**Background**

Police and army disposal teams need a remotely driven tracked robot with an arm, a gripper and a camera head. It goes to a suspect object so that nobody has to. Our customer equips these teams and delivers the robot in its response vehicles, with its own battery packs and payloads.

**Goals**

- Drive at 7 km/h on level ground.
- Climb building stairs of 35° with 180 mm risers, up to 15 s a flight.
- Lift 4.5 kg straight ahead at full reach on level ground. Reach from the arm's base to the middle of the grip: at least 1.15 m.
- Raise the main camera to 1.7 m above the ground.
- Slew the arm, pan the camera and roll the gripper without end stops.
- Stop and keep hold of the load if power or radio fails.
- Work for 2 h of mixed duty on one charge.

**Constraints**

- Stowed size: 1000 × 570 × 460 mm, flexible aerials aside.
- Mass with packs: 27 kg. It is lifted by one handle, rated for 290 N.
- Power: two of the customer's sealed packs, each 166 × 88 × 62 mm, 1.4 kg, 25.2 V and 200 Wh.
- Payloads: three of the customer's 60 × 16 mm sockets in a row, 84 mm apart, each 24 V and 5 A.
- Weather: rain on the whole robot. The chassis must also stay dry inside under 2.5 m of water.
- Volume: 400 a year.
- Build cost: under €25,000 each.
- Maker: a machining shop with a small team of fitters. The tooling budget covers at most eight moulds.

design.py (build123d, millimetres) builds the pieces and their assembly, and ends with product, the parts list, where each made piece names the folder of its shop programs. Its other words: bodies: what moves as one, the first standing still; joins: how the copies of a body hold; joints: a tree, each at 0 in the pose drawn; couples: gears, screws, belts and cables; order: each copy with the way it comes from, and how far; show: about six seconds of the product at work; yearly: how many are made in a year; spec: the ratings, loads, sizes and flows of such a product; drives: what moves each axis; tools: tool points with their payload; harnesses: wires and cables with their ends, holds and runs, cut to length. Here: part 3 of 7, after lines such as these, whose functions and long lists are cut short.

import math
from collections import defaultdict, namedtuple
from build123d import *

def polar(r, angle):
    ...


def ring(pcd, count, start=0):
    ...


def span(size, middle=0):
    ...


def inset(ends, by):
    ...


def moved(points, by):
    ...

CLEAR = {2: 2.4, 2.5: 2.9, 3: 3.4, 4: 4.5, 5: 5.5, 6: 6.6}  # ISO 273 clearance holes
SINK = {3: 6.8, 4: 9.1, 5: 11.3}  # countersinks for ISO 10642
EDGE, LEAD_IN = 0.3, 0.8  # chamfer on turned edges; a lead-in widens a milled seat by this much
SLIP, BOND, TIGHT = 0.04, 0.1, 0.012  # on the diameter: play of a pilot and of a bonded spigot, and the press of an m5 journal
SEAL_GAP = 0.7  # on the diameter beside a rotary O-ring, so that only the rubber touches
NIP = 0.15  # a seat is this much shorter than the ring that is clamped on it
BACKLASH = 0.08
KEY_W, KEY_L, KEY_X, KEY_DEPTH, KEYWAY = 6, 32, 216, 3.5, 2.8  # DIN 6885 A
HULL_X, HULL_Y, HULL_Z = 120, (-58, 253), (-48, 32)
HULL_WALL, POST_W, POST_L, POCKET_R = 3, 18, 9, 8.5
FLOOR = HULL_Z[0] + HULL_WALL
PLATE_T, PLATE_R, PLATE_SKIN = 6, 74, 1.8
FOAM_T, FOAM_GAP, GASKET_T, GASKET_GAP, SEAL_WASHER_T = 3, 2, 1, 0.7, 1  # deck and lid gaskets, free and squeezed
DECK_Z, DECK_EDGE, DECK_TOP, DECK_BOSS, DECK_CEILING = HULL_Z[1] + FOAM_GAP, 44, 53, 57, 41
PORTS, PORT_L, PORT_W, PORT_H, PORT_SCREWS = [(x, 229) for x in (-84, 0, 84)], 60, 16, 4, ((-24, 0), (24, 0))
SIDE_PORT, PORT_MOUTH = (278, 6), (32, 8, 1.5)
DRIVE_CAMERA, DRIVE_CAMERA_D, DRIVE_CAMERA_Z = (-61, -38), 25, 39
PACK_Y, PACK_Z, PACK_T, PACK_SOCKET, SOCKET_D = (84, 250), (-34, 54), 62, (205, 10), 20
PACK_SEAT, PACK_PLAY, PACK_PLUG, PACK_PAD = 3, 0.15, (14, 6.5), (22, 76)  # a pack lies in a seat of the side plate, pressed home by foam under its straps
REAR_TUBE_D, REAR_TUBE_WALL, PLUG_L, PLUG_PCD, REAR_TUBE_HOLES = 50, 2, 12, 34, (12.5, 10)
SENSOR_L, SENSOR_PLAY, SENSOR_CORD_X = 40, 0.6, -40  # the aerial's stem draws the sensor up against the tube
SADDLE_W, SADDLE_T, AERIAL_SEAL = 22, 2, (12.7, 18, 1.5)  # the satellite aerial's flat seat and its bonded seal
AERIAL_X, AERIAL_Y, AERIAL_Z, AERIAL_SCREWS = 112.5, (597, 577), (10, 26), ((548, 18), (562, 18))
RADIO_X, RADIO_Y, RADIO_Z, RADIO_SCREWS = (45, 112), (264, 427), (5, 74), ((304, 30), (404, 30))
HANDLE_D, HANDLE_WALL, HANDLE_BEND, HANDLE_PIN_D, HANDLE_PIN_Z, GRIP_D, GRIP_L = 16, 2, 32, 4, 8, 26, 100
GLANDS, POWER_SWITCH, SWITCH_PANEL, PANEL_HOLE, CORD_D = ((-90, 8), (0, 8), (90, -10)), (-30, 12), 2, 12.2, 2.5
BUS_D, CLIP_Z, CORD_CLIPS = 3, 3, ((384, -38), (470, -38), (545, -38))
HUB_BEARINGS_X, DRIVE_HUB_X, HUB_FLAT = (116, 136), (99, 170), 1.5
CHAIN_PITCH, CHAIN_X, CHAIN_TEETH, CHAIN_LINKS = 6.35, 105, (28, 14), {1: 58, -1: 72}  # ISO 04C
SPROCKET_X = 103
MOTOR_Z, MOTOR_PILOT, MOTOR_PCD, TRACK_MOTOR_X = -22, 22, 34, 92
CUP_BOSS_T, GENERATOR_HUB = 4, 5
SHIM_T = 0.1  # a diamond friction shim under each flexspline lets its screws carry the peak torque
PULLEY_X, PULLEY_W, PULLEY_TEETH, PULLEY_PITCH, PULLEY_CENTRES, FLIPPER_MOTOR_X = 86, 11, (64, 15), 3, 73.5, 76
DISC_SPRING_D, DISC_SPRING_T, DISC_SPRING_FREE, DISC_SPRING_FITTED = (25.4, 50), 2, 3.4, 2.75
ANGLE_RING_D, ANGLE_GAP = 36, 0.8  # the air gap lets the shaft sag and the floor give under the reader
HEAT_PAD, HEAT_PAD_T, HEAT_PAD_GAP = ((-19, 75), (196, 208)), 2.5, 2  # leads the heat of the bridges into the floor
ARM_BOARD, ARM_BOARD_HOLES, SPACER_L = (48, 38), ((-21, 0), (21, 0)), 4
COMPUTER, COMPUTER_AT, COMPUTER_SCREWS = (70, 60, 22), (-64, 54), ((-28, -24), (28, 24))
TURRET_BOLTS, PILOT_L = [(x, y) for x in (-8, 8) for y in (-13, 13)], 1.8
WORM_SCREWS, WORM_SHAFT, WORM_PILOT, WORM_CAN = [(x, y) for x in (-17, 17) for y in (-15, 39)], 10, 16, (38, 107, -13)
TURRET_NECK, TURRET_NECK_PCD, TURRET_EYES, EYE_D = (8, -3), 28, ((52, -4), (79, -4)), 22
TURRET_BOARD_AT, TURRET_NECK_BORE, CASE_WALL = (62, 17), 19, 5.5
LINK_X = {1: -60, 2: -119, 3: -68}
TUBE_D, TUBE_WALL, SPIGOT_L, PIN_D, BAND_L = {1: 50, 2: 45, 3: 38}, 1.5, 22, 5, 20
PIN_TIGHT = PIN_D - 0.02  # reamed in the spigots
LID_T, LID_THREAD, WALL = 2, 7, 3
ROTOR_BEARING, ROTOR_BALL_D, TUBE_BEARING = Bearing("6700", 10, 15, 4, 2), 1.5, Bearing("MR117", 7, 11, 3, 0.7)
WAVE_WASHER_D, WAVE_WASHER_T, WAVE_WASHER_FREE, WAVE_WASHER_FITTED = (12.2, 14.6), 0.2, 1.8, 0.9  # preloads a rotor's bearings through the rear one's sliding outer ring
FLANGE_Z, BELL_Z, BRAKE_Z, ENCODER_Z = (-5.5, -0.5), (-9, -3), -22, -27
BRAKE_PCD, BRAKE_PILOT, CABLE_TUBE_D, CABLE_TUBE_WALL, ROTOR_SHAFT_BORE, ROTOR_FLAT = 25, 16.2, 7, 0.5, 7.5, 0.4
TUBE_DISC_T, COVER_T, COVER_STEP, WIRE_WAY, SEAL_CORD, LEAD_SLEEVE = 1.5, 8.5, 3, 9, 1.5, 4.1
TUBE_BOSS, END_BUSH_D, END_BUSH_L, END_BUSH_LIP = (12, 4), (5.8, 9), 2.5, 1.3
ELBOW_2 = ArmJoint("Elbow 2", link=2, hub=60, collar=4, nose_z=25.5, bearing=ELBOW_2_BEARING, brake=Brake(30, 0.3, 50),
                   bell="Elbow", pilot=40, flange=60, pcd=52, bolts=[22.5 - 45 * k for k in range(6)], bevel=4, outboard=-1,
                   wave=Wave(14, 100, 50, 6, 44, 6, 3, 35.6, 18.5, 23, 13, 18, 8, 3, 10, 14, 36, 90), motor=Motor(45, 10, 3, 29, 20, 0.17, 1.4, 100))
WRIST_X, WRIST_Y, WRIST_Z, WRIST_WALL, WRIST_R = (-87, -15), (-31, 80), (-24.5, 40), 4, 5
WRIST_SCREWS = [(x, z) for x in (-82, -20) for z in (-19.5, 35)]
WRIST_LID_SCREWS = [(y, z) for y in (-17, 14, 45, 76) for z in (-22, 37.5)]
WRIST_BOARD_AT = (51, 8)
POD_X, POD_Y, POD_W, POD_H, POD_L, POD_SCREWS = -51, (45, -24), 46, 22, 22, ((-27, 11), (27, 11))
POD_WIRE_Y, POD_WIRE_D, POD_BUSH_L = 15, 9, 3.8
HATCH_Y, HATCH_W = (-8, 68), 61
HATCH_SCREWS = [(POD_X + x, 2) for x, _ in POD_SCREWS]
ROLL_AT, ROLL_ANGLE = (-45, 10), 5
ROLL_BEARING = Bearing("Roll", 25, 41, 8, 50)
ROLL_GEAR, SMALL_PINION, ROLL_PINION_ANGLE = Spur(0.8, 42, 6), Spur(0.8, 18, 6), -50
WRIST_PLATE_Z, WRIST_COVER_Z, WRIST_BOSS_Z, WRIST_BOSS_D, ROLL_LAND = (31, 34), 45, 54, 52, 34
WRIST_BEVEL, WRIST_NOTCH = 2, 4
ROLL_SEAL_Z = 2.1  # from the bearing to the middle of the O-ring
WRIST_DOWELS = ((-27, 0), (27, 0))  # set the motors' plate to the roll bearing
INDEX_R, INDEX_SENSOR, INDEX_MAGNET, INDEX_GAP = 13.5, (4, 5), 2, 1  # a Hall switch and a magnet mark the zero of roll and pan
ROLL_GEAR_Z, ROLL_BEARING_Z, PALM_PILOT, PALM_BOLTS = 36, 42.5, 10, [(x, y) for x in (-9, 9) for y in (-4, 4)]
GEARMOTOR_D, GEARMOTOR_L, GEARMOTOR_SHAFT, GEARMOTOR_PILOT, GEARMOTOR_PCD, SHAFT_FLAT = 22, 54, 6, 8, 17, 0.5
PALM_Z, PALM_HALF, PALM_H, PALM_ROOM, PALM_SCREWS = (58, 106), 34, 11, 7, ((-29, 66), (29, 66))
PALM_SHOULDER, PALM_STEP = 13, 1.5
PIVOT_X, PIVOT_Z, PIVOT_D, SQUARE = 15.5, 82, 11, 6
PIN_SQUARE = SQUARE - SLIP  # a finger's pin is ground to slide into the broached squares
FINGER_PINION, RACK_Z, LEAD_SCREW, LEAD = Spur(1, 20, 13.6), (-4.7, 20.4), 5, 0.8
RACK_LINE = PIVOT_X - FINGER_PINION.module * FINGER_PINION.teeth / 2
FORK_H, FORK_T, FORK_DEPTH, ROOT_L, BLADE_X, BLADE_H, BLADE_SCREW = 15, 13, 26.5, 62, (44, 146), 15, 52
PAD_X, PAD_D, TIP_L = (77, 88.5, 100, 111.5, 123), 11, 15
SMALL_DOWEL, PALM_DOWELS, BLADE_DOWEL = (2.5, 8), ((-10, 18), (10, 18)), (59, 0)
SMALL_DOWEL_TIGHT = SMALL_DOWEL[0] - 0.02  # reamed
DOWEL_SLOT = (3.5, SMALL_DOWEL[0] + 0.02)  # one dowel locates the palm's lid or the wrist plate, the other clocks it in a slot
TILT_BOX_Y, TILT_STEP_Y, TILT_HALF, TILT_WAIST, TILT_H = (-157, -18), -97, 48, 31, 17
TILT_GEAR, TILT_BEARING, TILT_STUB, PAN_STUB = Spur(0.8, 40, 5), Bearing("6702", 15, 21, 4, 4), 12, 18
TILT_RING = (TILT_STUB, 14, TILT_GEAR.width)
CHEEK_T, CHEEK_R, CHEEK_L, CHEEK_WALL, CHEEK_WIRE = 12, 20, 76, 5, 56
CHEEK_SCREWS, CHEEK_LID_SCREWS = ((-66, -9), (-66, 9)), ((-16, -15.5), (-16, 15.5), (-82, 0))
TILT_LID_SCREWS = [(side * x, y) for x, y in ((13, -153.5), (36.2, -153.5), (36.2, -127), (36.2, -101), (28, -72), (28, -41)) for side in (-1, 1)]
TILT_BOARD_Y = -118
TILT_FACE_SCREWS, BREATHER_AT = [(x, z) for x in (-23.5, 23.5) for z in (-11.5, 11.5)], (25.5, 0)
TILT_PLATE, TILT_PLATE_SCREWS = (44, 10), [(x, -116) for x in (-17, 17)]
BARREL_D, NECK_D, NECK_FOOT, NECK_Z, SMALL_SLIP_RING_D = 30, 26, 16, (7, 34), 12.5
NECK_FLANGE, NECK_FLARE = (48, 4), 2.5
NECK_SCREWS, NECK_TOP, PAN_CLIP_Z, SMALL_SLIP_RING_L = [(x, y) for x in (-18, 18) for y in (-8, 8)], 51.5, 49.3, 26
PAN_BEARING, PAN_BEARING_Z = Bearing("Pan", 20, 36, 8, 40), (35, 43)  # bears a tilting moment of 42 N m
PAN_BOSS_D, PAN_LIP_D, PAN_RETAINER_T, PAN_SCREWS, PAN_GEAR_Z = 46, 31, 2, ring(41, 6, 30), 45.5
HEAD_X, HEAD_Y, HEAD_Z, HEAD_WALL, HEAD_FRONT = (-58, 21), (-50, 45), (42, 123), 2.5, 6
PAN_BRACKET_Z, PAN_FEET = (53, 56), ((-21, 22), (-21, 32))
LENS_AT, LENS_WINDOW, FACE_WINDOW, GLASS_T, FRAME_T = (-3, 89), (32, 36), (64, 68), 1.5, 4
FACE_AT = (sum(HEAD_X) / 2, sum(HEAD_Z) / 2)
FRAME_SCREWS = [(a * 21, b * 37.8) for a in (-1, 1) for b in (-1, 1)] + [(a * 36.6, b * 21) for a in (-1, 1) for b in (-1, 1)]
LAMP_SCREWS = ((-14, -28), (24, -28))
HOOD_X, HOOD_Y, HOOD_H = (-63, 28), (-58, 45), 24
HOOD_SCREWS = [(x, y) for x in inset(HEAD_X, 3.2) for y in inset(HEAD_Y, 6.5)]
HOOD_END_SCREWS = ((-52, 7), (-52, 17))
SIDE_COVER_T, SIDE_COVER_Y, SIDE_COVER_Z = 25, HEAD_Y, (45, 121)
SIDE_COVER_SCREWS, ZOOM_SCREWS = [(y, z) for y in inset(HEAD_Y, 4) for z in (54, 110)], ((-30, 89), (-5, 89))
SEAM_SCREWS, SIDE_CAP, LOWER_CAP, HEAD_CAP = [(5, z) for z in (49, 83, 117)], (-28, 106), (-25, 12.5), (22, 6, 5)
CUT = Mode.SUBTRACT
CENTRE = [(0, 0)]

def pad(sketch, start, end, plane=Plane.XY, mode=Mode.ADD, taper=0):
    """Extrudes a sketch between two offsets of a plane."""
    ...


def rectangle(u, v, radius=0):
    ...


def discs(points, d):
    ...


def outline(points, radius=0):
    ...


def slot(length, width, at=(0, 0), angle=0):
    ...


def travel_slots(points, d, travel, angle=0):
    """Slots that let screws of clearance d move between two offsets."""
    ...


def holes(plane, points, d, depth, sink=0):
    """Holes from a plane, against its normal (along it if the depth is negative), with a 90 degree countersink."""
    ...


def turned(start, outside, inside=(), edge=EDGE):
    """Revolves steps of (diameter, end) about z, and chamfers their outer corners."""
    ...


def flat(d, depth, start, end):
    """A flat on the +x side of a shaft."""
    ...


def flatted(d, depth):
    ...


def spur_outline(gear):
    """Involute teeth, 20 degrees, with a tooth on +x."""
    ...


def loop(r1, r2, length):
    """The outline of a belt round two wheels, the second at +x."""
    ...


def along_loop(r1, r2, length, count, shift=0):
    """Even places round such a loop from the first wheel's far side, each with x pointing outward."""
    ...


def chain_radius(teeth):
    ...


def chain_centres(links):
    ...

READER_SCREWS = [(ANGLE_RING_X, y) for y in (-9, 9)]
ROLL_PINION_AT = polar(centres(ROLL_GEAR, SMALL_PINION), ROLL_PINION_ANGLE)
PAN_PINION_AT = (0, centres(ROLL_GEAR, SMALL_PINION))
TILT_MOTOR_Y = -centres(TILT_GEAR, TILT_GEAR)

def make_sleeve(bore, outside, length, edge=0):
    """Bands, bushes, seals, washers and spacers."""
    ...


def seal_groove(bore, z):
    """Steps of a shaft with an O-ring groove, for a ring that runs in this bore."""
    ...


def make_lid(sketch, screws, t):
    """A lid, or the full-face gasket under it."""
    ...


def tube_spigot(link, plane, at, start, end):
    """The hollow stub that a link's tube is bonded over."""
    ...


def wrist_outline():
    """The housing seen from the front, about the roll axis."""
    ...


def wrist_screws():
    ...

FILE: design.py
def make_gripper_housing():
    j, (x0, x1), (y0, y1), (z0, z1) = ELBOW_2, WRIST_X, WRIST_Y, WRIST_Z
    with BuildPart() as housing:
        pad(rectangle((x0, x1 + 2 * WRIST_R), WRIST_Z, WRIST_R) & rectangle(WRIST_X, WRIST_Z), -y1, -y0, Plane.XZ)
        tube_spigot(3, Plane.XZ, (LINK_X[3], 0), -y1, -y1 - SPIGOT_L)
        pad(rectangle(inset(WRIST_Y, WRIST_WALL), inset(WRIST_Z, WRIST_WALL + 0.5), POCKET_R), x0 + WALL, x1, Plane.YZ, CUT)
        side, front = Plane.YZ.offset(x0), Plane.XZ.offset(-y0)
        holes(side, CENTRE, j.pilot, -WALL, j.pilot + LEAD_IN)
        holes(side, [(u, -v) for u, v in j.bolts], CLEAR[3], -WALL)
        holes(side, moved([(v, u) for u, v in ARM_BOARD_HOLES], WRIST_BOARD_AT), 2, -WALL)
        holes(Plane.YZ.offset(x1), WRIST_LID_SCREWS, 2.5, LID_THREAD)
        pad(slot(math.hypot(*ROLL_PINION_AT) + 23, 23, moved([[v / 2 for v in ROLL_PINION_AT]], ROLL_AT)[0], ROLL_PINION_ANGLE), -y0 - 14, -y0, Plane.XZ, CUT)
        pad(travel_slots([ROLL_AT], 10, (0, INDEX_R), 90), -y0 - 14, -y0, Plane.XZ, CUT)
        holes(front, WRIST_SCREWS, 3, 7.5)
        holes(Plane.XZ.offset(-y1), [(LINK_X[3], 0)], 22, -WRIST_WALL)
        holes(Plane.YZ.offset(x0), [(y1 + SPIGOT_L / 2, 0)], PIN_TIGHT, -TUBE_D[3])
        top, bottom = Plane.XY.offset(z1), Plane.XY.offset(z0)
        pad(rectangle(span(40, POD_X), (8, 65), 5), z1 - WRIST_WALL - 1, z1, mode=CUT)  # service hatch
        holes(top, [*HATCH_SCREWS, *moved(POD_SCREWS, (POD_X, POD_Y[0]))], 2.5, WRIST_WALL + 1)
        holes(bottom, moved(POD_SCREWS, (POD_X, POD_Y[1])), 2.5, -WRIST_WALL - 1)
        holes(bottom, [(POD_X, POD_Y[1] + POD_WIRE_Y)], POD_WIRE_D, -WRIST_WALL - 1)
    return housing.part


def make_gripper_lid(t=LID_T):
    return make_lid(rectangle(WRIST_Y, WRIST_Z, 2), WRIST_LID_SCREWS, t)


def make_gripper_hatch(t=LID_T):
    return make_lid(rectangle(span(HATCH_W, POD_X), HATCH_Y, 3) - discs([(POD_X, POD_Y[0] + POD_WIRE_Y)], POD_WIRE_D), [*HATCH_SCREWS, *moved(POD_SCREWS, (POD_X, POD_Y[0]))], t)


def make_camera_pod():
    """Its face lies on y = 0 and its foot on z = 0."""
    half = POD_W / 2
    with BuildPart() as pod:
        with BuildSketch(Plane.XZ) as face:
            Polygon((-half, 0), (half, 0), (half - 2, POD_H), (2 - half, POD_H), align=None)
            fillet(face.vertices().group_by(Axis.Y)[-1], 10)
        extrude(amount=-POD_L)
        pad(rectangle(span(HATCH_W), (0, POD_L)), 0, LID_T)
        pad(rectangle(span(34.2), span(15.2, 11.5), 6), -19.5, 0, Plane.XZ, CUT)
        holes(Plane.XY, [(0, POD_WIRE_Y)], POD_WIRE_D, -6)
        holes(Plane.XY, POD_SCREWS, CLEAR[2.5], -LID_T)
    return pod.part


def gearmotor_seat(face, at, depth, angle=0):
    holes(face, [at], GEARMOTOR_PILOT + BOND, depth)
    holes(face, moved(ring(GEARMOTOR_PCD, 2, angle), at), CLEAR[3], depth, SINK[3])


def make_wrist_plate(slotted=True):
    t = WRIST_PLATE_Z[1] - WRIST_PLATE_Z[0]
    with BuildPart() as plate:
        pad(wrist_outline(), 0, t)
        holes(Plane.XY.offset(t), wrist_screws(), CLEAR[3], t)
        holes(Plane.XY.offset(t), [(0, INDEX_R)], INDEX_SENSOR[0] + BOND, t)
        for at in ((0, 0), ROLL_PINION_AT):
            gearmotor_seat(Plane.XY.offset(t), at, t)
        holes(Plane.XY.offset(t), WRIST_DOWELS[:1], SMALL_DOWEL[0], t)
        if slotted:
            pad(slot(*DOWEL_SLOT, WRIST_DOWELS[1]), 0, t, mode=CUT)
    return plate.part


def make_wrist_cover():
    face, boss, seat = (z - WRIST_PLATE_Z[1] for z in (WRIST_COVER_Z, WRIST_BOSS_Z, ROLL_BEARING_Z + ROLL_BEARING.width))
    with BuildPart() as cover:
        pad(wrist_outline(), 0, face)
        for x, y in wrist_screws():  # the heads lie in open corners
            pad(rectangle(span(20, x + math.copysign(5.5, x)), span(20, y + math.copysign(5.5, y)), 5.5), face - WRIST_NOTCH, face, mode=CUT)
        chamfer(cover.edges().group_by(Axis.Z)[-1], WRIST_BEVEL)
        pad(discs(CENTRE, WRIST_BOSS_D), face, boss)
        holes(Plane.XY, CENTRE, ROLL_BEARING.outside, -seat)
        holes(Plane.XY, [ROLL_PINION_AT], 18, -8.5)
        holes(Plane.XY, WRIST_DOWELS, SMALL_DOWEL_TIGHT, -6.5)
        holes(Plane.XY.offset(boss), CENTRE, ROLL_LAND, boss - seat, ROLL_LAND + LEAD_IN)
        holes(Plane.XY.offset(face), wrist_screws(), CLEAR[3], face)
    return cover.part


def make_roll_spindle():
    """The bearing's front lies on z = 0."""
    b, front = ROLL_BEARING, ROLL_BEARING_Z + ROLL_BEARING.width
    face = PALM_Z[0] - front
    with BuildPart() as spindle:
        turned(PILOT_L + 0.1 - b.width, [(b.bore, 0), (b.bore + 5, 0.3), *seal_groove(ROLL_LAND, ROLL_SEAL_Z), (ROLL_LAND - SEAL_GAP, WRIST_BOSS_Z + 0.5 - front), (WRIST_BOSS_D - 4, face), (PALM_PILOT - SLIP, face + PILOT_L)],
               [(7, face + PILOT_L)])
        holes(Plane.XY.offset(face), PALM_BOLTS, CLEAR[3], 20)
    return spindle.part


def make_roll_gear():
    seat = ROLL_BEARING_Z - ROLL_GEAR_Z
    with BuildPart() as gear:
        pad(spur_outline(ROLL_GEAR), 0, ROLL_GEAR.width)
        pad(discs(CENTRE, ROLL_BEARING.bore + 5), 0, seat)
        turned(0, [(ROLL_BEARING.bore - SLIP, seat + PILOT_L)])
        holes(Plane.XY, CENTRE, 7, -seat - PILOT_L)
        holes(Plane.XY, PALM_BOLTS, CLEAR[3], -seat - PILOT_L, SINK[3])
        holes(Plane.XY, [(0, INDEX_R)], INDEX_MAGNET + BOND, -INDEX_MAGNET)
    return gear.part


def palm_outline():
    """Seen along the finger pivots: x across, y forward from the pivots."""
    back, nose = (z - PIVOT_Z for z in PALM_Z)
    with BuildSketch() as sketch:
        Polygon((-PALM_HALF, back), (PALM_HALF, back), (PALM_HALF, PALM_SHOULDER), (8, nose), (-8, nose), (-PALM_HALF, PALM_SHOULDER), align=None)
        fillet(sketch.vertices().group_by(Axis.Y)[1], 12)
        fillet(sketch.vertices().group_by(Axis.Y)[0], 3)
    return sketch.sketch


def make_palm():
    back, pivots = PALM_Z[0] - PIVOT_Z, [(-PIVOT_X, 0), (PIVOT_X, 0)]
    with BuildPart() as palm:
        pad(palm_outline(), -PALM_H, PALM_ROOM)
        pad(discs(pivots, 23.5) + rectangle(span(13.2), inset((back, -back), 2), 1.6), -PALM_ROOM, PALM_ROOM, mode=CUT)
        holes(Plane.XY.offset(-PALM_ROOM), pivots, PIVOT_D, PALM_H - PALM_ROOM)
        holes(Plane.XY.offset(PALM_ROOM), moved(PALM_SCREWS, (0, -PIVOT_Z)), 3, 8)
        holes(Plane.XY.offset(PALM_ROOM), PALM_DOWELS, SMALL_DOWEL_TIGHT, 6.5)
        holes(Plane.XZ.offset(-back), CENTRE, PALM_PILOT, 4)
        holes(Plane.XZ.offset(-back), PALM_BOLTS, 3, 10)
    return palm.part


def make_palm_lid():
    t = PALM_H - PALM_ROOM
    with BuildPart() as lid:
        pad(palm_outline(), 0, t)
        pad(rectangle(span(3 * PALM_HALF), (PALM_SHOULDER + 1, PALM_HALF)), t - PALM_STEP, t, mode=CUT)  # the nose is stepped down
        holes(Plane.XY.offset(t), [(-PIVOT_X, 0), (PIVOT_X, 0)], PIVOT_D, t)
        holes(Plane.XY.offset(t), moved(PALM_SCREWS, (0, -PIVOT_Z)), CLEAR[3], t)
        holes(Plane.XY.offset(t), PALM_DOWELS[:1], SMALL_DOWEL[0], t)
        pad(slot(*DOWEL_SLOT, PALM_DOWELS[1]), 0, t, mode=CUT)
    return lid.part


def make_rack(toothed=True):
    """Teeth on both sides, with a gap at y = 0; the lead screw runs along y."""
    m, slope = FINGER_PINION.module, math.tan(math.radians(20))
    line, gap = RACK_LINE, (math.pi * m / 2 + BACKLASH) / 2
    with BuildPart() as rack:
        pad(rectangle(span(2 * (line + m)), RACK_Z), *span(2 * PALM_ROOM - 0.1))
        for side in (-1, 1) * toothed:
            for k in range(-1, 7):
                corners = [(line + depth, k * math.pi * m + way * (gap + depth * slope)) for depth, way in ((-1.25 * m, -1), (m, -1), (m, 1), (-1.25 * m, 1))]
                pad(outline([(side * x, y) for x, y in corners]), -PALM_ROOM, PALM_ROOM, mode=CUT)
        holes(Plane.XZ.offset(-RACK_Z[0]), CENTRE, LEAD_SCREW, RACK_Z[1] - RACK_Z[0])
    return rack.part


def make_finger_pinion():
    with BuildPart() as pinion:
        pad(spur_outline(FINGER_PINION), *span(FINGER_PINION.width))
        turned(-PALM_H - 0.2, [(PIVOT_D - 0.06, PALM_H + 0.2)])
        pad(rectangle(span(SQUARE), span(SQUARE)), -FORK_H, FORK_H, mode=CUT)
    return pinion.part


def make_finger_pin():
    with BuildPart() as pin:
        pad(rectangle(span(PIN_SQUARE), span(PIN_SQUARE)), 0.1 - FORK_H, FORK_H - 0.1)
        for side in (-1, 1):
            holes(Plane.XY.offset(side * (FORK_H - 0.1)), CENTRE, 4, side * 11)
    return pin.part

def make_finger_root():
    """x runs out along the finger, y is the gripping side."""
    half, neck = FORK_T / 2, BLADE_H / 2 + 1.5
    with BuildPart() as root:
        with BuildSketch(Plane.XZ) as side:
            Polygon((-half, -FORK_H), (27, -FORK_H), (37, -neck), (ROOT_L, -neck), (ROOT_L, neck), (37, neck), (27, FORK_H), (-half, FORK_H), align=None)
            fillet(side.vertices().filter_by(lambda v: 0 < v.X < ROOT_L), 8)
        extrude(amount=half, both=True)
        pad(slot(2 * ROOT_L, FORK_T, (ROOT_L - half, 0)), -FORK_H, FORK_H, mode=Mode.INTERSECT)
        pad(rectangle((-20, FORK_DEPTH), span(2 * PALM_H + 0.5), 4.5), -half, half, Plane.XZ, CUT)
        pad(rectangle(span(SQUARE), span(SQUARE)), -FORK_H, FORK_H, mode=CUT)
        pad(rectangle((BLADE_X[0], ROOT_L), (0, half)), -neck, neck, mode=CUT)
        holes(Plane.XZ.offset(half), [(35, 0)], 7, FORK_T)
        holes(Plane.XZ.offset(half), [(BLADE_SCREW, 0)], 5, half)
        holes(Plane.XZ.offset(half), [BLADE_DOWEL], SMALL_DOWEL_TIGHT, half)
    return root.part


def make_finger_blade():
    (x0, x1), face, tip = BLADE_X, FORK_T / 2 + 1, PIVOT_X - 0.2
    with BuildPart() as blade:
        with BuildSketch() as plan:
            with BuildLine():
                Polyline((x1, tip - 5), (x1, tip), (x1 - TIP_L, tip), (x1 - TIP_L, face), (x0, face), (x0, 0), (105, 0))
                TangentArc((105, 0), (x1, tip - 5), tangent=(1, 0))
            make_face()
        extrude(amount=BLADE_H / 2, both=True)
        front = Plane.XZ.offset(-face)
        holes(front, [(BLADE_SCREW, 0)], CLEAR[5], -face)
        holes(front, [BLADE_DOWEL], SMALL_DOWEL[0], -face)
        holes(front, [(x, 0) for x in PAD_X], 4.2, -4)
        for k in (1, 2, 3):  # serrated tip
            pad(rectangle(span(1.6, x1 - k * TIP_L / 4), span(BLADE_H)), -tip, 0.8 - tip, Plane.XZ, CUT)
            pad(rectangle((x1 - TIP_L, x1), span(1.6, (k - 2) * BLADE_H / 4)), -tip, 0.8 - tip, Plane.XZ, CUT)
    return blade.part


# Tilt box and head

def tilt_plan(wide, waist, ends, step, radius, slant=0):
    half = [(wide, ends[0]), (wide, step - slant), (waist, step), (waist, ends[1])]
    return outline(half + [(-x, y) for x, y in half[::-1]], radius)


def make_tilt_box():
    y0, y1 = TILT_BOX_Y
    with BuildPart() as box:
        pad(rectangle(span(2 * TILT_HALF), span(2 * TILT_H), 9), -TILT_STEP_Y, -y0, Plane.XZ)
        pad(outline([(TILT_STEP_Y, -TILT_H), (y1 - 10, -TILT_H), (y1, -7), (y1, 7), (y1 - 10, TILT_H), (TILT_STEP_Y, TILT_H)]), -TILT_WAIST, TILT_WAIST, Plane.YZ)
        tube_spigot(3, Plane.XZ, (0, 0), -y0, SPIGOT_L - y0)
        pad(tilt_plan(34, TILT_WAIST - CASE_WALL, (y0 + 6, TILT_MOTOR_Y - 3), TILT_STEP_Y - 4, 5.5, 6), -TILT_H, TILT_H - WALL, mode=CUT)
        for side in (-1, 1):  # recesses in the top
            pad(outline([(side * 37, y0 + 20), (side * 12, y0 + 20), (side * 37, TILT_STEP_Y - 4)], 2.5), TILT_H - 1, TILT_H, mode=CUT)
            wall = Plane.YZ.offset(side * TILT_WAIST)
            holes(wall, CHEEK_SCREWS, 3, side * CASE_WALL)
            holes(wall, [(TILT_MOTOR_Y, 0)], GEARMOTOR_D + 0.5, side * TILT_WAIST)
        holes(Plane.YZ.offset(-TILT_WAIST), [(-CHEEK_WIRE, 0)], 12, -CASE_WALL)
        holes(Plane.XZ.offset(-y0), CENTRE, 22, 6)
        holes(Plane.YZ.offset(TUBE_D[3] / 2), [(y0 - SPIGOT_L / 2, 0)], PIN_TIGHT, TUBE_D[3])
        holes(Plane.XY.offset(TILT_H), moved([(v, u) for u, v in ARM_BOARD_HOLES], (0, TILT_BOARD_Y)), 2, WALL)
        holes(Plane.XY.offset(-TILT_H), TILT_LID_SCREWS, 2.5, -LID_THREAD)
        holes(Plane.XY.offset(TILT_H), TILT_PLATE_SCREWS, 2.5, WALL)
        holes(Plane.XZ.offset(-y0), TILT_FACE_SCREWS, 2.5, 6)  # accessory holes, closed by screws
        holes(Plane.XZ.offset(-y0), [BREATHER_AT], 5, 6)
    return box.part


def make_tilt_plate():
    """Covers the accessory seat on the tilt box."""
    return make_lid(slot(*TILT_PLATE, (0, TILT_PLATE_SCREWS[0][1])), TILT_PLATE_SCREWS, LID_T)


def make_tilt_lid(t=LID_T):
    return make_lid(tilt_plan(TILT_HALF - 9, TILT_WAIST - 0.3, (TILT_BOX_Y[0], TILT_BOX_Y[1] - 11), TILT_STEP_Y - 1, 2), TILT_LID_SCREWS, t)


def cheek_outline():
    return loop(CHEEK_R, CHEEK_R, CHEEK_L).moved(Pos(-CHEEK_L, 0))


def make_tilt_cheek():
    """One houses the tilt gears, the other the head's cable; z = 0 lies on the tilt box."""
    b = TILT_BEARING
    with BuildPart() as cheek:
        pad(cheek_outline(), 0, CHEEK_T)
        pad(discs([(0, 0), (TILT_MOTOR_Y, 0)], 35.5) + rectangle((-CHEEK_L, TILT_MOTOR_Y), span(28), 4.5), CHEEK_WALL, CHEEK_T, mode=CUT)
        floor = Plane.XY.offset(CHEEK_WALL)
        holes(Plane.XY, CENTRE, b.outside, -b.width, b.outside + LEAD_IN)
        holes(floor, CENTRE, b.outside - 2, CHEEK_WALL)
        holes(floor, [(-CHEEK_WIRE, 0)], 10, CHEEK_WALL, 11)
        holes(floor, CHEEK_SCREWS, CLEAR[3], CHEEK_WALL)
        holes(Plane.XY.offset(CHEEK_T), CHEEK_LID_SCREWS, 2.5, LID_THREAD)
        gearmotor_seat(floor, (TILT_MOTOR_Y, 0), CHEEK_WALL)
    return cheek.part


def make_cheek_lid(t=LID_T):
    return make_lid(cheek_outline(), CHEEK_LID_SCREWS, t)


def make_tilt_barrel(milled=True):
    """z is the tilt axis, the neck stands on +y."""
    b, end = TILT_BEARING, TILT_WAIST + CHEEK_WALL + 1 + TILT_GEAR.width
    journal = b.bore + TIGHT
    with BuildPart() as barrel:
        turned(-TILT_WAIST - b.width, [(journal, -TILT_WAIST), (b.bore + 2, 0.6 - TILT_WAIST), (BARREL_D, TILT_WAIST - 0.6), (b.bore + 2, TILT_WAIST), (journal, end - TILT_GEAR.width), (TILT_STUB, end)])
        holes(Plane.XY.offset(-TILT_WAIST - b.width), CENTRE, 11, -TILT_WAIST - b.width)
        if milled:
            pad(rectangle(span(BARREL_D), span(NECK_FLANGE[0] + 0.4)), -BARREL_D / 2, -NECK_Z[0], Plane.XZ, CUT)
            holes(Plane.XZ.offset(-NECK_Z[0]), [(y, x) for x, y in NECK_SCREWS], 3, -10.5)
            holes(Plane.XZ.offset(-BARREL_D / 2), CENTRE, NECK_FOOT, -BARREL_D / 2 - 9)
    return barrel.part


def make_tilt_gear():
    """It slips on its tolerance ring at 2.4 N m, so that a knock folds the head away and spares the gear head."""
    with BuildPart() as gear:
        pad(spur_outline(TILT_GEAR), 0, TILT_GEAR.width)
        holes(Plane.XY, CENTRE, TILT_RING[1], -TILT_GEAR.width, TILT_RING[1] + LEAD_IN)
    return gear.part


def make_neck_post():
    """Piloted and screwed on the barrel; a snap ring keeps the pan gear, and with it the head."""
    b, top, (d, t) = PAN_BEARING, PAN_BEARING_Z[1], NECK_FLANGE
    with BuildPart() as post:
        turned(1.5, [(NECK_FOOT - SLIP, NECK_Z[0]), (d, NECK_Z[0] + t), (NECK_D, NECK_Z[1]), (b.bore + 3.5, PAN_BEARING_Z[0]), (b.bore + TIGHT, top - 0.1),
                     (PAN_STUB - SLIP, PAN_CLIP_Z), (PAN_STUB - 1, PAN_CLIP_Z + 1.1), (PAN_STUB - SLIP, NECK_TOP)], [(SMALL_SLIP_RING_D, NECK_TOP)])
        revolve(Plane.XZ * outline(moved([(0, 0), (NECK_FLARE, 0), (0, NECK_FLARE)], (NECK_D / 2, NECK_Z[0] + t))), Axis.Z)
        pad(rectangle(span(d + 1), span(NECK_D + 0.6)), 0, NECK_TOP, mode=Mode.INTERSECT)
        flat(PAN_STUB - SLIP, 1, top - 0.1, NECK_TOP)
        holes(Plane.XY.offset(NECK_Z[0] + t), NECK_SCREWS, CLEAR[3], t, SINK[3])
    return post.part


def make_pan_gear():
    foot = PAN_BEARING_Z[1] - PAN_GEAR_Z
    with BuildPart() as gear:
        pad(spur_outline(ROLL_GEAR), 0, ROLL_GEAR.width)
        pad(discs(CENTRE, PAN_BEARING.bore + 3.5), foot, 0)
        pad(flatted(PAN_STUB, 1), foot, ROLL_GEAR.width, mode=CUT)
        holes(Plane.XY.offset(ROLL_GEAR.width), CENTRE, PAN_STUB + 5, NECK_TOP - PAN_CLIP_Z)
        holes(Plane.XY.offset(ROLL_GEAR.width), [(0, -INDEX_R)], INDEX_MAGNET + BOND, INDEX_MAGNET)
    return gear.part


def make_head_case():
    (x0, x1), (y0, y1), (z0, z1), b = HEAD_X, HEAD_Y, HEAD_Z, PAN_BEARING
    with BuildPart() as case:
        pad(rectangle(HEAD_X, HEAD_Y), z0, z1)
        pad(discs(CENTRE, PAN_BOSS_D) & rectangle(HEAD_X, HEAD_Y), PAN_BEARING_Z[0] + NIP, z0)
        pad(rectangle(inset(HEAD_X, HEAD_WALL), inset(HEAD_Y, HEAD_FRONT), POCKET_R), z0 + WALL, z1, mode=CUT)
        floor, front, side = Plane.XY.offset(z0 + WALL), Plane.XZ.offset(-y0), Plane.YZ.offset(x1)
        mouth = Plane.XY.offset(PAN_BEARING_Z[0] + NIP)
        holes(mouth, CENTRE, b.outside, NIP - b.width, b.outside + LEAD_IN / 2)
        holes(mouth, PAN_SCREWS, 2.5, -5.5)
        holes(floor, CENTRE, PAN_LIP_D, WALL)
        holes(floor, PAN_FEET, CLEAR[3], WALL)
        pad(rectangle(span(FACE_WINDOW[0], FACE_AT[0]), span(FACE_WINDOW[1], FACE_AT[1]), 4.5), -y0 - 3, -y0, Plane.XZ, CUT)
        pad(rectangle(span(LENS_WINDOW[0], LENS_AT[0]), span(LENS_WINDOW[1], LENS_AT[1]), 4.5), -y0 - 16, -y0, Plane.XZ, CUT)
        holes(front, [(FACE_AT[0] - 18, FACE_AT[1])], 7, HEAD_FRONT)  # lamp leads
        holes(front, moved(FRAME_SCREWS, FACE_AT), 2, 5.3)
        holes(front, moved(LAMP_SCREWS, FACE_AT), 2.5, HEAD_FRONT)
        holes(Plane.XY.offset(z1), HOOD_SCREWS, 2.5, 8)
        holes(side, SIDE_COVER_SCREWS, 2.5, 6.5)
        holes(side, ZOOM_SCREWS, CLEAR[3], HEAD_WALL)
        pad(rectangle((6, 28), (58, 108), 4.5), x1 - HEAD_WALL, x1, Plane.YZ, CUT)  # service window
    return case.part


def make_pan_retainer():
    """Clamps the pan bearing's outer ring under the head."""
    return make_lid(discs(CENTRE, PAN_BOSS_D + 1) - discs(CENTRE, PAN_LIP_D), PAN_SCREWS, PAN_RETAINER_T)


def make_pan_bracket():
    (low, high), (x, y) = PAN_BRACKET_Z, PAN_PINION_AT
    with BuildPart() as bracket:
        pad(rectangle((-25, x + 13), (y - 8, y + 12), 3), low, high)
        pad(rectangle((-25, x + 13), (y - 8, y + 12), 3) & rectangle((-25, -15), span(80)), HEAD_Z[0] + WALL, low)
        pad(travel_slots(CENTRE, 12, (1 - INDEX_R, y - 6), 90), low, high)  # takes the slip ring's rotor and the index switch round
        holes(Plane.XY.offset(high), [(0, -INDEX_R)], INDEX_SENSOR[0] + BOND, high - low)
        holes(Plane.XY.offset(high), CENTRE, 5.1, high - low)
        gearmotor_seat(Plane.XY.offset(low), PAN_PINION_AT, low - high)
        holes(Plane.XY.offset(high), PAN_FEET, 3, 12)
    return bracket.part


def make_window_frame():
    """z = 0 lies on the head's face."""
    w, h = FACE_WINDOW
    with BuildPart() as frame:
        pad(rectangle(span(HEAD_X[1] - HEAD_X[0]), span(HEAD_Z[1] - HEAD_Z[0] - 0.4), 3) - rectangle(span(w - 1), span(h - 2), 4.5), 0, FRAME_T)
        pad(rectangle(span(w + 3.4), span(h + 2.4), 4.5), 0, GLASS_T, mode=CUT)
        holes(Plane.XY.offset(FRAME_T), FRAME_SCREWS, CLEAR[2], FRAME_T)
    return frame.part


def make_head_hood():
    """Closes the head and shades the window."""
    with BuildPart() as hood:
        pad(rectangle(HOOD_X, HOOD_Y, 3), 0, WALL)
        pad(rectangle(HOOD_X, (HOOD_Y[0], HOOD_Y[0] + 26), 3), WALL, HOOD_H)
        pad(rectangle(inset(HOOD_X, 15), (6, HOOD_H - 5), 3.5), -HOOD_Y[0] - 22, -HOOD_Y[0], Plane.XZ, CUT)
        holes(Plane.XY.offset(WALL), HOOD_SCREWS, CLEAR[2.5], WALL)
        holes(Plane.XY.offset(HOOD_H), HOOD_SCREWS[::2], 5.2, HOOD_H - WALL)
        for x in HOOD_X:  # accessory holes, closed by screws
            holes(Plane.YZ.offset(x), HOOD_END_SCREWS, 2.5, math.copysign(7.5, x))
    return hood.part


def make_hood_gasket():
    return make_lid(rectangle(HEAD_X, HEAD_Y, 1), HOOD_SCREWS, GASKET_T)


def make_head_side_cover():
    with BuildPart() as cover:
        pad(rectangle(SIDE_COVER_Y, SIDE_COVER_Z, 2), 0, SIDE_COVER_T)
        chamfer(cover.edges().group_by(Axis.Z)[-1], 1)
        pad(rectangle(inset(SIDE_COVER_Y, 8.5), inset(SIDE_COVER_Z, 2), 5.5), 0, SIDE_COVER_T - 2, mode=CUT)
        holes(Plane.XY.offset(SIDE_COVER_T), SIDE_COVER_SCREWS, 5.2, SIDE_COVER_T - 4)
        holes(Plane.XY.offset(4), SIDE_COVER_SCREWS, CLEAR[2.5], 4)
        holes(Plane.YZ.offset(SIDE_COVER_Y[0]), [(z, x) for x, z in SEAM_SCREWS], 2, -6)  # accessory holes, closed by screws and caps
        holes(Plane.XY.offset(SIDE_COVER_T), [SIDE_CAP], HEAD_CAP[2], 2)
        holes(Plane.XZ.offset(-SIDE_COVER_Z[0]), [LOWER_CAP], HEAD_CAP[2], 2)
    return cover.part


# Bought parts, drawn to their outside sizes

HEADS = {"Cap": ("ISO4762", {2: (3.8, 2), 2.5: (4.5, 2.5), 3: (5.5, 3), 4: (7, 4), 5: (8.5, 5)}),
         "Button": ("ISO7380", {2.5: (4.7, 1.3), 3: (5.7, 1.65), 4: (7.6, 2.2), 5: (9.5, 2.75), 6: (10.5, 3.3)}),
         "Sunk": ("ISO10642", {3: (6.72, 1.86), 4: (8.96, 2.48), 5: (11.2, 3.1)})}


def make_screw(name):
    kind, _, size = name.split()
    d, length = (float(n) for n in size[1:].split("x"))
    head, high = HEADS[kind][1][d]
    profile = {"Cap": [(d / 2, 0), (head / 2, 0), (head / 2, 0.9 * high), (0.45 * head, high)],
               "Button": [(d / 2, 0), (head / 2, 0), (head / 2, 0.2 * high), (0.4 * head, 0.7 * high), (0.25 * head, high)],
               "Sunk": [(d / 2, -high), (head / 2, 0)]}[kind]
    top = profile[-1][1]
    with BuildPart() as screw:
        revolve(Plane.XZ * outline([(0, -length), (0.38 * d, -length), (d / 2, 0.12 * d - length), *profile, (0, top)]), Axis.Z)
        pad(outline(ring(0.8 * d, 6)), top - 0.55 * high, top, mode=CUT)
    return screw.part


def make_nut(d, flats, height, start=0):
    with BuildPart() as nut:
        pad(outline(ring(flats / math.cos(math.radians(30)), 6)) - discs(CENTRE, d), start, start + height)
    return nut.part


def make_outer_ring(b):
    with BuildPart() as outer:
        race, shield = b.outside - 0.34 * (b.outside - b.bore), b.bore + 0.36 * (b.outside - b.bore)
        turned(0, [(b.outside, b.width)], [(race, 0.3), (shield, b.width - 0.3), (race, b.width)])
    return outer.part


def make_inner_ring(b):
    return make_sleeve(b.bore, b.bore + 0.32 * (b.outside - b.bore), b.width, EDGE)


def make_rotor_bearing_ring(outer):
    b = ROTOR_BEARING
    with BuildPart() as part:
        add(make_outer_ring(b) if outer else make_inner_ring(b))
        with Locations((0, 0, b.width / 2)):
            Torus((b.bore + b.outside) / 4, ROTOR_BALL_D / 2 + (0 if outer else SLIP), mode=Mode.ADD if outer else CUT)
    return part.part


def make_o_ring(bore):
    with BuildPart() as seal:
        Torus((bore + SEAL_CORD) / 2, SEAL_CORD / 2)
    return seal.part


def make_disc_spring():
    """As fitted, with its outer edge on z = 0."""
    (inner, outer), t, high = (d / 2 for d in DISC_SPRING_D), DISC_SPRING_T, DISC_SPRING_FITTED
    with BuildPart() as spring:
        revolve(Plane.XZ * outline([(outer, 0), (outer, t), (inner + 0.5, high), (inner, high), (inner, high - t), (outer - 0.5, 0)]), Axis.Z)
    return spring.part


def make_wave_washer():
    """Three waves, which press on the bell and on the bearing."""
    wave = (WAVE_WASHER_FITTED - WAVE_WASHER_T) / 2
    rims = [Edge.make_spline([(*polar(d / 2, a), wave + polar(wave + NIP, 3 * a)[0]) for a in range(0, 360, 10)], periodic=True) for d in WAVE_WASHER_D]
    with BuildPart() as washer:
        extrude(Face.make_surface_from_curves(*rims), WAVE_WASHER_T, dir=(0, 0, 1))
    return washer.part


def make_circlip(bore, outside, t):
    with BuildPart() as clip:
        pad(discs(CENTRE, outside) - discs(CENTRE, bore) - rectangle((0, outside), span(4)), 0, t)
    return clip.part


def make_handle_grip():
    with BuildPart() as grip:
        turned(-3, [(GRIP_D, GRIP_L - 3)], edge=1.5)
        holes(Plane.XY, CENTRE, HANDLE_D + SLIP, -GRIP_L)
    return grip.part


def make_parallel_key():
    with BuildPart() as key:
        pad(slot(KEY_L - 0.1, KEY_W), 0, KEY_W)
    return key.part


def make_dowel(d, length):
    with BuildPart() as dowel:
        turned(0, [(d, length)])
    return dowel.part


def make_motor(sections, pilot, shaft, pcd, count, thread):
    """A motor with its gear head, brake and encoder as (diameter, length) behind its face."""
    ends = [-sum(length for _, length in sections[:k]) for k in range(len(sections) + 1)]
    with BuildPart() as motor:
        turned(ends[-1], [(d, end) for (d, _), end in zip(sections, ends)][::-1] + [(pilot, 2)])
        holes(Plane.XY.offset(2), CENTRE, shaft + 0.06, 12)
        holes(Plane.XY, ring(pcd, count), thread, 7)
    return motor.part


def make_motor_shaft(d, length, flat_from=None, depth=SHAFT_FLAT):
    with BuildPart() as shaft:
        turned(-9.9, [(d - 0.02 * bool(flat_from), length)])
        if flat_from:
            flat(d - 0.02, depth, flat_from, length)
    return shaft.part


TRACK_MOTOR, FLIPPER_MOTOR, GEARMOTOR = [(42, 46), (35, 71), (36, 32)], [(42, 8), (35, 63), (36, 32)], [(GEARMOTOR_D, 25), (GEARMOTOR_D - 0.4, GEARMOTOR_L - 25)]
ROLL_MOTOR = [*GEARMOTOR, (GEARMOTOR_D - 0.4, 24)]  # the same with a brake at its tail


def make_worm_motor():
    d, end, level = WORM_CAN
    with BuildPart() as motor:
        pad(rectangle(span(46), (-22, 45), 5), -32, 0)
        pad(discs([(0, level)], d - 14), -48, -45, Plane.XZ)
        pad(discs([(0, level)], d), -end, -48, Plane.XZ)
        pad(discs(CENTRE, WORM_PILOT), 0, 1)
        holes(Plane.XY.offset(1), CENTRE, WORM_SHAFT + 0.06, 11)
        holes(Plane.XY, WORM_SCREWS, 4, 7)
    return motor.part


def make_sprocket(teeth, bore, depth, hub):
    """Its teeth lie about z = 0, with a gap on +x."""
    r, (inner, outer) = chain_radius(teeth), (SPROCKET_X - CHAIN_X, HUB_BEARINGS_X[0] - CHAIN_X)
    with BuildPart() as sprocket:
        pad(discs(CENTRE, 2 * r + 3) - discs(ring(2 * r + 1.4, teeth), 4.8), -1.4, 1.4)
        pad(discs(CENTRE, hub), inner, 1.4)
        pad(discs(CENTRE, bore + 3.5), 0, outer)
        pad(flatted(bore, depth), inner, outer, mode=CUT)
    return sprocket.part


def make_chain(side):
    (r1, r2), length = map(chain_radius, CHAIN_TEETH), chain_centres(CHAIN_LINKS[side])
    pins = [(p.position.X, p.position.Y) for p in along_loop(r1, r2, length, CHAIN_LINKS[side], side * r1 * math.asin(MOTOR_Z / length))]
    with BuildPart() as chain:
        plates = loop(r1 + 2.2, r2 + 2.2, length) - loop(r1 - 2.2, r2 - 2.2, length) + discs(pins, 6)
        for side in (-1, 1):
            pad(plates, side * 1.55, side * 3.2)
        pad(discs(pins, 3), -3.9, 3.9)
    return chain.part


def pulley_radius(teeth):
    return teeth * PULLEY_PITCH / (2 * math.pi) - 0.38


def make_pulley(teeth, bore, depth, outboard):
    """With one flange: the two pulleys guide the belt from opposite sides, and it slides on from the other."""
    r, flange = pulley_radius(teeth), (PULLEY_W - 0.8) * outboard
    with BuildPart() as pulley:
        pad(discs(CENTRE, 2 * r) - discs(ring(2 * r, teeth), 1.8), 0, PULLEY_W)
        pad(discs(CENTRE, 2 * r + 4), flange, flange + 0.8)
        pad(flatted(bore + SLIP, depth), 0, PULLEY_W, mode=CUT)
    return pulley.part


def make_timing_belt():
    r1, r2 = map(pulley_radius, PULLEY_TEETH)
    with BuildPart() as belt:
        pad(loop(r1 + 1.2, r2 + 1.2, PULLEY_CENTRES) - loop(r1, r2, PULLEY_CENTRES), 1, PULLEY_W - 1)
    return belt.part


def make_circular_spline(w):
    with BuildPart() as spline:
        turned(0, [(w.outside, w.width)], [(w.pitch + 0.1, w.width)], edge=0.5)
        holes(Plane.XY, ring(w.pcd, w.screws, 180 / w.screws), CLEAR[w.thread], -w.width)
    return spline.part


def make_flexspline(w):
    """z = 0 is the circular spline's seat."""
    r, t, boss = w.pitch / 2 - 0.15, 0.014 * w.pitch, w.boss / 2
    with BuildPart() as cup:
        half = [(w.bore / 2, 0), (boss, 0), (boss, 0.3), (r - 2, 0.3), (r, 2.3), (r, w.cup + w.width - 0.5), (r - t, w.cup + w.width - 0.5), (r - t, 2.6), (r - 2.3, 0.3 + t), (boss, 0.3 + t), (boss, CUP_BOSS_T), (w.bore / 2, CUP_BOSS_T)]
        revolve(Plane.XZ * outline(moved(half, (0, -w.cup))), Axis.Z)
        holes(Plane.XY.offset(-w.cup), ring(w.boss_pcd, w.boss_screws), CLEAR[w.boss_thread], -CUP_BOSS_T)
    return cup.part


def make_friction_shim(w):
    with BuildPart() as shim:
        pad(discs(CENTRE, w.boss) - discs(CENTRE, w.bore) - discs(ring(w.boss_pcd, w.boss_screws), CLEAR[w.boss_thread]), -SHIM_T, 0)
    return shim.part


def make_wave_generator(w, undersize=0):
    with BuildPart() as generator:
        turned(-GENERATOR_HUB, [(w.shaft + 6, 0), (0.972 * w.pitch - 0.4, w.width - 0.7)])
        pad(flatted(w.shaft - undersize + SLIP, ROTOR_FLAT), -GENERATOR_HUB, w.width, mode=CUT)
        holes(Plane.XY.offset(w.width), CENTRE, w.shaft + 4, TUBE_BOSS[1] + 0.5)
    return generator.part


def make_stator(j):
    """Laminations from z = 0, end windings, Hall board, and the sleeve of its leads."""
    m = j.motor
    with BuildPart() as stator:
        turned(-m.ends - 1.2, [(m.outside - 2, -m.ends), (m.outside - 3, 0), (m.outside, m.stack), (m.outside - 3, m.stack + m.ends)], [(m.gap + 2.6, 0), (m.gap, m.stack), (m.gap + 2.6, m.stack + m.ends)])
        holes(Plane.XY, ring(m.gap, 12), 1.6, -m.stack)
        pad(discs([j.lead], LEAD_SLEEVE), BELL_Z[0] - j.stack_z, -m.ends - 1)
    return stator.part


def make_rotor(j):
    return make_sleeve(j.motor.bore, j.motor.gap - 1, j.motor.stack + 2, EDGE)


def make_brake(j):
    d, length = j.brake.outside, BELL_Z[0] - BRAKE_Z
    with BuildPart() as brake:
        turned(0, [(d, length - 5), (d - 0.8, length - 2), (d, length)], [(TUBE_BEARING.outside, TUBE_BEARING.width), (TUBE_BEARING.outside - 1, 3.5), (BRAKE_PILOT, length)])
        pad(slot(16, 6, (j.lead[0] + 5, 0)), 0, length, mode=CUT)  # channel for the motor's leads
        holes(Plane.XY, ring(BRAKE_PCD, 3, 60), 2.2, -length)
    return brake.part


def make_brake_hub():
    with BuildPart() as hub:
        pad(discs(CENTRE, BRAKE_PILOT - 0.2) - flatted(ROTOR_BEARING.bore + SLIP, ROTOR_FLAT), 0, BELL_Z[0] - BRAKE_Z - 5.5)
    return hub.part


def make_joint_encoder():
    length = BRAKE_Z - ENCODER_Z
    with BuildPart() as encoder:
        turned(0, [(30, length)], [(14.6, length)])
        holes(Plane.XY, ring(BRAKE_PCD, 3, 60), 2.2, -length)
        holes(Plane.XY, ring(BRAKE_PCD, 3, 60), 4.1, -2)
    return encoder.part


def make_tube_end_bush():
    """Caps a cable tube, so that the wires bend over PTFE."""
    with BuildPart() as bush:
        turned(0, [(END_BUSH_D[1], END_BUSH_L)], [(CABLE_TUBE_D - SLIP, END_BUSH_L - END_BUSH_LIP), (END_BUSH_D[0], END_BUSH_L)], edge=0)
        fillet(bush.edges().group_by(Axis.Z)[-1].sort_by(SortBy.RADIUS)[0], 1.2)
    return bush.part


def make_flipper_encoder():
    with BuildPart() as encoder:
        pad(discs(CENTRE, 48) + rectangle(span(28), (FLOOR, 0)) - discs(CENTRE, ANGLE_RING_D + 2 * ANGLE_GAP), -6, 6)
        holes(Plane.XZ.offset(-FLOOR), [(y, 0) for _, y in READER_SCREWS], 4, 9)
    return encoder.part


def make_slip_ring(d, length, stub):
    with BuildPart() as capsule:
        turned(0, [(d - BOND, length)])
        holes(Plane.XY, CENTRE, stub + 0.06, -length + 2)
    return capsule.part


def make_pack():
    middle = (sum(PACK_Y) / 2, sum(PACK_Z) / 2)
    length, height = PACK_Y[1] - PACK_Y[0], PACK_Z[1] - PACK_Z[0]
    with BuildPart() as pack:
        pad(rectangle(span(length), span(height)), 0, PACK_T)
        fillet(pack.edges().filter_by(lambda e: e.center().Z > 1), 5)
        pad(rectangle(span(26), span(70), 4), PACK_T, PACK_T + 3)  # latch
        pad(discs([(PACK_SOCKET[0] - middle[0], 0)], PACK_PLUG[0]), -PACK_PLUG[1], 0)
    return pack.part


def make_pack_socket():
    """Its contacts float further than the pack can move in its seat."""
    with BuildPart() as socket:
        turned(-12, [(SOCKET_D, 0), (SOCKET_D + 4, PLATE_T - PACK_SEAT)])
        holes(Plane.XY.offset(PLATE_T - PACK_SEAT), CENTRE, PACK_PLUG[0] + 1, PACK_PLUG[1] + 0.5)
    return socket.part


def make_port(body):
    with BuildPart() as port:
        pad(slot(PORT_L, PORT_W), 0, PORT_H)
        if body:
            pad(slot(36, 10), -body, 0)
        pad(slot(*PORT_MOUTH[:2]), PORT_H - PORT_MOUTH[2], PORT_H, mode=CUT)
        holes(Plane.XY.offset(PORT_H), PORT_SCREWS, CLEAR[3], PORT_H, SINK[3])
    return port.part


def make_port_cap():
    length, width, depth = PORT_MOUTH
    with BuildPart() as cap:
        pad(slot(length + 1, width + 1), -depth, 0)
        pad(slot(length + 5, width + 5), 0, 1.5)
    return cap.part


def make_computer():
    length, width, height = COMPUTER
    with BuildPart() as computer:
        pad(rectangle(span(length), span(width), 3), 0, height)
        for k in range(-3, 4):
            pad(rectangle(span(4, 8 * k), span(width)), height - 3, height, mode=CUT)
        holes(Plane.XY, COMPUTER_SCREWS, 4, -9)
    return computer.part


def make_block(length, width, height):
    """Pads of rubber, foam and gap filler."""
    with BuildPart() as block:
        pad(rectangle(span(length), span(width), 2), 0, height)
    return block.part


def make_heat_pad():
    with BuildPart() as filler:
        pad(rectangle(*HEAT_PAD, 3), 0, HEAT_PAD_T)
    return filler.part


def make_radio():
    """z = 0 is its underside, y = 0 its front; the nose plugs into the left payload port by pins that aren't drawn"""
    (x0, x1), (y0, y1), (z0, z1), port = RADIO_X, RADIO_Y, RADIO_Z, DECK_EDGE + PORT_H
    with BuildPart() as radio:
        pad(rectangle(span(x1 - x0), (0, y1 - y0), 6), 0, z1 - z0)
        fillet(radio.edges().group_by(Axis.Z)[-1], 2)
        pad(rectangle(span(50), (-46, 4), 6), port - z0, port - z0 + 11)
        pad(discs([(0, -36)], 8), port - z0, port - z0 + 14)
        pad(discs([(0, -36)], 13), port - z0 + 14, port - z0 + 30)
        for y in (25, 80, 135):
            for side in (-1, 1):
                holes(Plane.XY.offset(z1 - z0), [(side * (x1 - x0 - 3) / 2, y)], 8, 5)
                pad(discs([(side * (x1 - x0 - 5) / 2, y)], 4.5), z1 - z0 - 5, z1 - z0 - 2.5)  # the lid's screws
        pad(rectangle(span(x1 - x0 + 2), (-1, y1 - y0 + 1)) - rectangle(span(x1 - x0 - 1), (0.5, y1 - y0 - 0.5), 5.5), z1 - z0 - 7.5, z1 - z0 - 7, mode=CUT)  # its seam
        pad(discs([(x, -34) for x in (-15, 15)], 5.5), port - z0 + 11, port - z0 + 12.5)  # the nose's screws
        lugs, wall = moved(RADIO_SCREWS, (-y0, -z0)), HULL_X - (x0 + x1) / 2
        pad(discs(lugs, 14), 0, wall, Plane.YZ)
        holes(Plane.YZ.offset(wall), lugs, 4, 12)
    return radio.part


def make_gland():
    with BuildPart() as gland:
        turned(-8, [(12, 0), (14, 16)])
        pad(outline(ring(17.3, 6)), 0, 4)
        pad(outline(ring(17.3, 6)), 7, 13)
        holes(Plane.XY.offset(16), CENTRE, CORD_D + BOND, 24)
    return gland.part


def make_power_switch():
    with BuildPart() as switch:
        turned(-18, [(10, -12), (12, 0), (14, 1.5)])
        holes(Plane.XY.offset(1.5), CENTRE, 9.2, 4.1)
        for x in (-2.5, 2.5):
            pad(rectangle(span(0.5, x), span(2)), -23, -18)
    return switch.part


def make_power_switch_button():
    with BuildPart() as button:
        turned(-1, [(9, 1.8)], edge=0)
        fillet(button.edges().sort_by(Axis.Z)[-1], 0.25)
    return button.part


def make_cable_clip(d):
    """Its foot lies on z = 0; the cable runs along x and is pushed in from above."""
    with BuildPart() as clip:
        pad(rectangle(span(8), span(8), 1), 0, 1)
        pad(rectangle(span(d + 2.4), (0, CLIP_Z + d / 2 + 1), 1), -2.5, 2.5, Plane.YZ)
        pad(discs([(0, CLIP_Z)], d + BOND) + rectangle(span(0.6), (CLIP_Z, 2 * CLIP_Z)), -3, 3, Plane.YZ, CUT)
    return clip.part


def make_whip(sections):
    """A flexible aerial on an M8 stud, leaning as it stands: (diameter, length, lean) from the foot up."""
    with BuildPart() as whip:
        turned(AERIAL_Z[0] - AERIAL_Z[1], [(8, 0), (14, 16)])
        start = Vector(0, 0, 12)
        for d, length, lean in sections:
            plane = Plane(start).rotated((0, -lean, 0))
            pad(discs(CENTRE, d), -2, length, plane)
            start += plane.z_dir * length
        fillet(whip.edges().sort_by(Axis.Z)[-1], 2.5)
    return whip.part


def make_satellite_aerial():
    """z = 0 is the crown of the rear tube."""
    with BuildPart() as aerial:
        turned(-12, [(12, SADDLE_T + AERIAL_SEAL[2]), (AERIAL_SEAL[1], 8), (16, 32), (52, 46)], edge=0)
        fillet(aerial.edges().sort_by(Axis.Z)[-1], 8)
    return aerial.part


def make_attitude_sensor():
    d = REAR_TUBE_D - 2 * REAR_TUBE_WALL - SENSOR_PLAY
    with BuildPart() as sensor:
        turned(-SENSOR_L / 2, [(d, SENSOR_L / 2)])
        holes(Plane.XZ.offset(-d / 2), CENTRE, 12, -11.5)
    return sensor.part

def make_drive_camera():
    with BuildPart() as camera:
        turned(-7, [(12, 0), (DRIVE_CAMERA_D, 17)], edge=0)
        fillet(camera.edges().sort_by(Axis.Z)[-1], 11)
        holes(Plane.XZ.offset(DRIVE_CAMERA_D / 2), [(0, 8)], 11, 3)
    return camera.part


def make_turret_eye(lamp):
    with BuildPart() as eye:
        turned(-11, [(EYE_D, 0), (EYE_D + 2, 2.5)])
        holes(Plane.XY.offset(2.5), CENTRE, EYE_D - 2, 2)
        pad(discs(CENTRE + ring(12, 6), 4.6) if lamp else discs(CENTRE, 11), 0, 2)
    return eye.part


def make_pod_camera():
    with BuildPart() as camera:
        pad(rectangle(span(34), span(15), 6), 0, 16.5)
        for x in (-11, 0, 11):  # lens and lamps lie in three scallops
            pad(rectangle(span(10.2, x), span(13.4), 4.5), 15.5, 16.5, mode=CUT)
        holes(Plane.XY.offset(15.5), CENTRE, 8, 3, 9.5)
        pad(rectangle(span(POD_WIRE_D), (-7.5, 3)), 0, POD_WIRE_D + 1, mode=CUT)  # its leads leave backward, in this channel
        pad(discs([(x, y) for x in (-10.5, 10.5) for y in (-3.5, 3.5)], 4.4), 15, 18.5)
    return camera.part


def make_zoom_camera():
    """The lens looks along -y; x = 0 lies on the case's side wall."""
    wall = HEAD_X[1] - HEAD_WALL
    with BuildPart() as camera:
        pad(rectangle((-41, 0), (-35, 8), 2), -21, 21)
        pad(rectangle(span(LENS_WINDOW[0] - 1, LENS_AT[0] - wall), span(LENS_WINDOW[1] - 1), 4.5), 35, 49, Plane.XZ)
        holes(Plane.XZ.offset(49), [(LENS_AT[0] - wall, 0)], 20, 4, 26)
        holes(Plane.YZ, moved(ZOOM_SCREWS, (0, -LENS_AT[1])), 3, 7)
    return camera.part
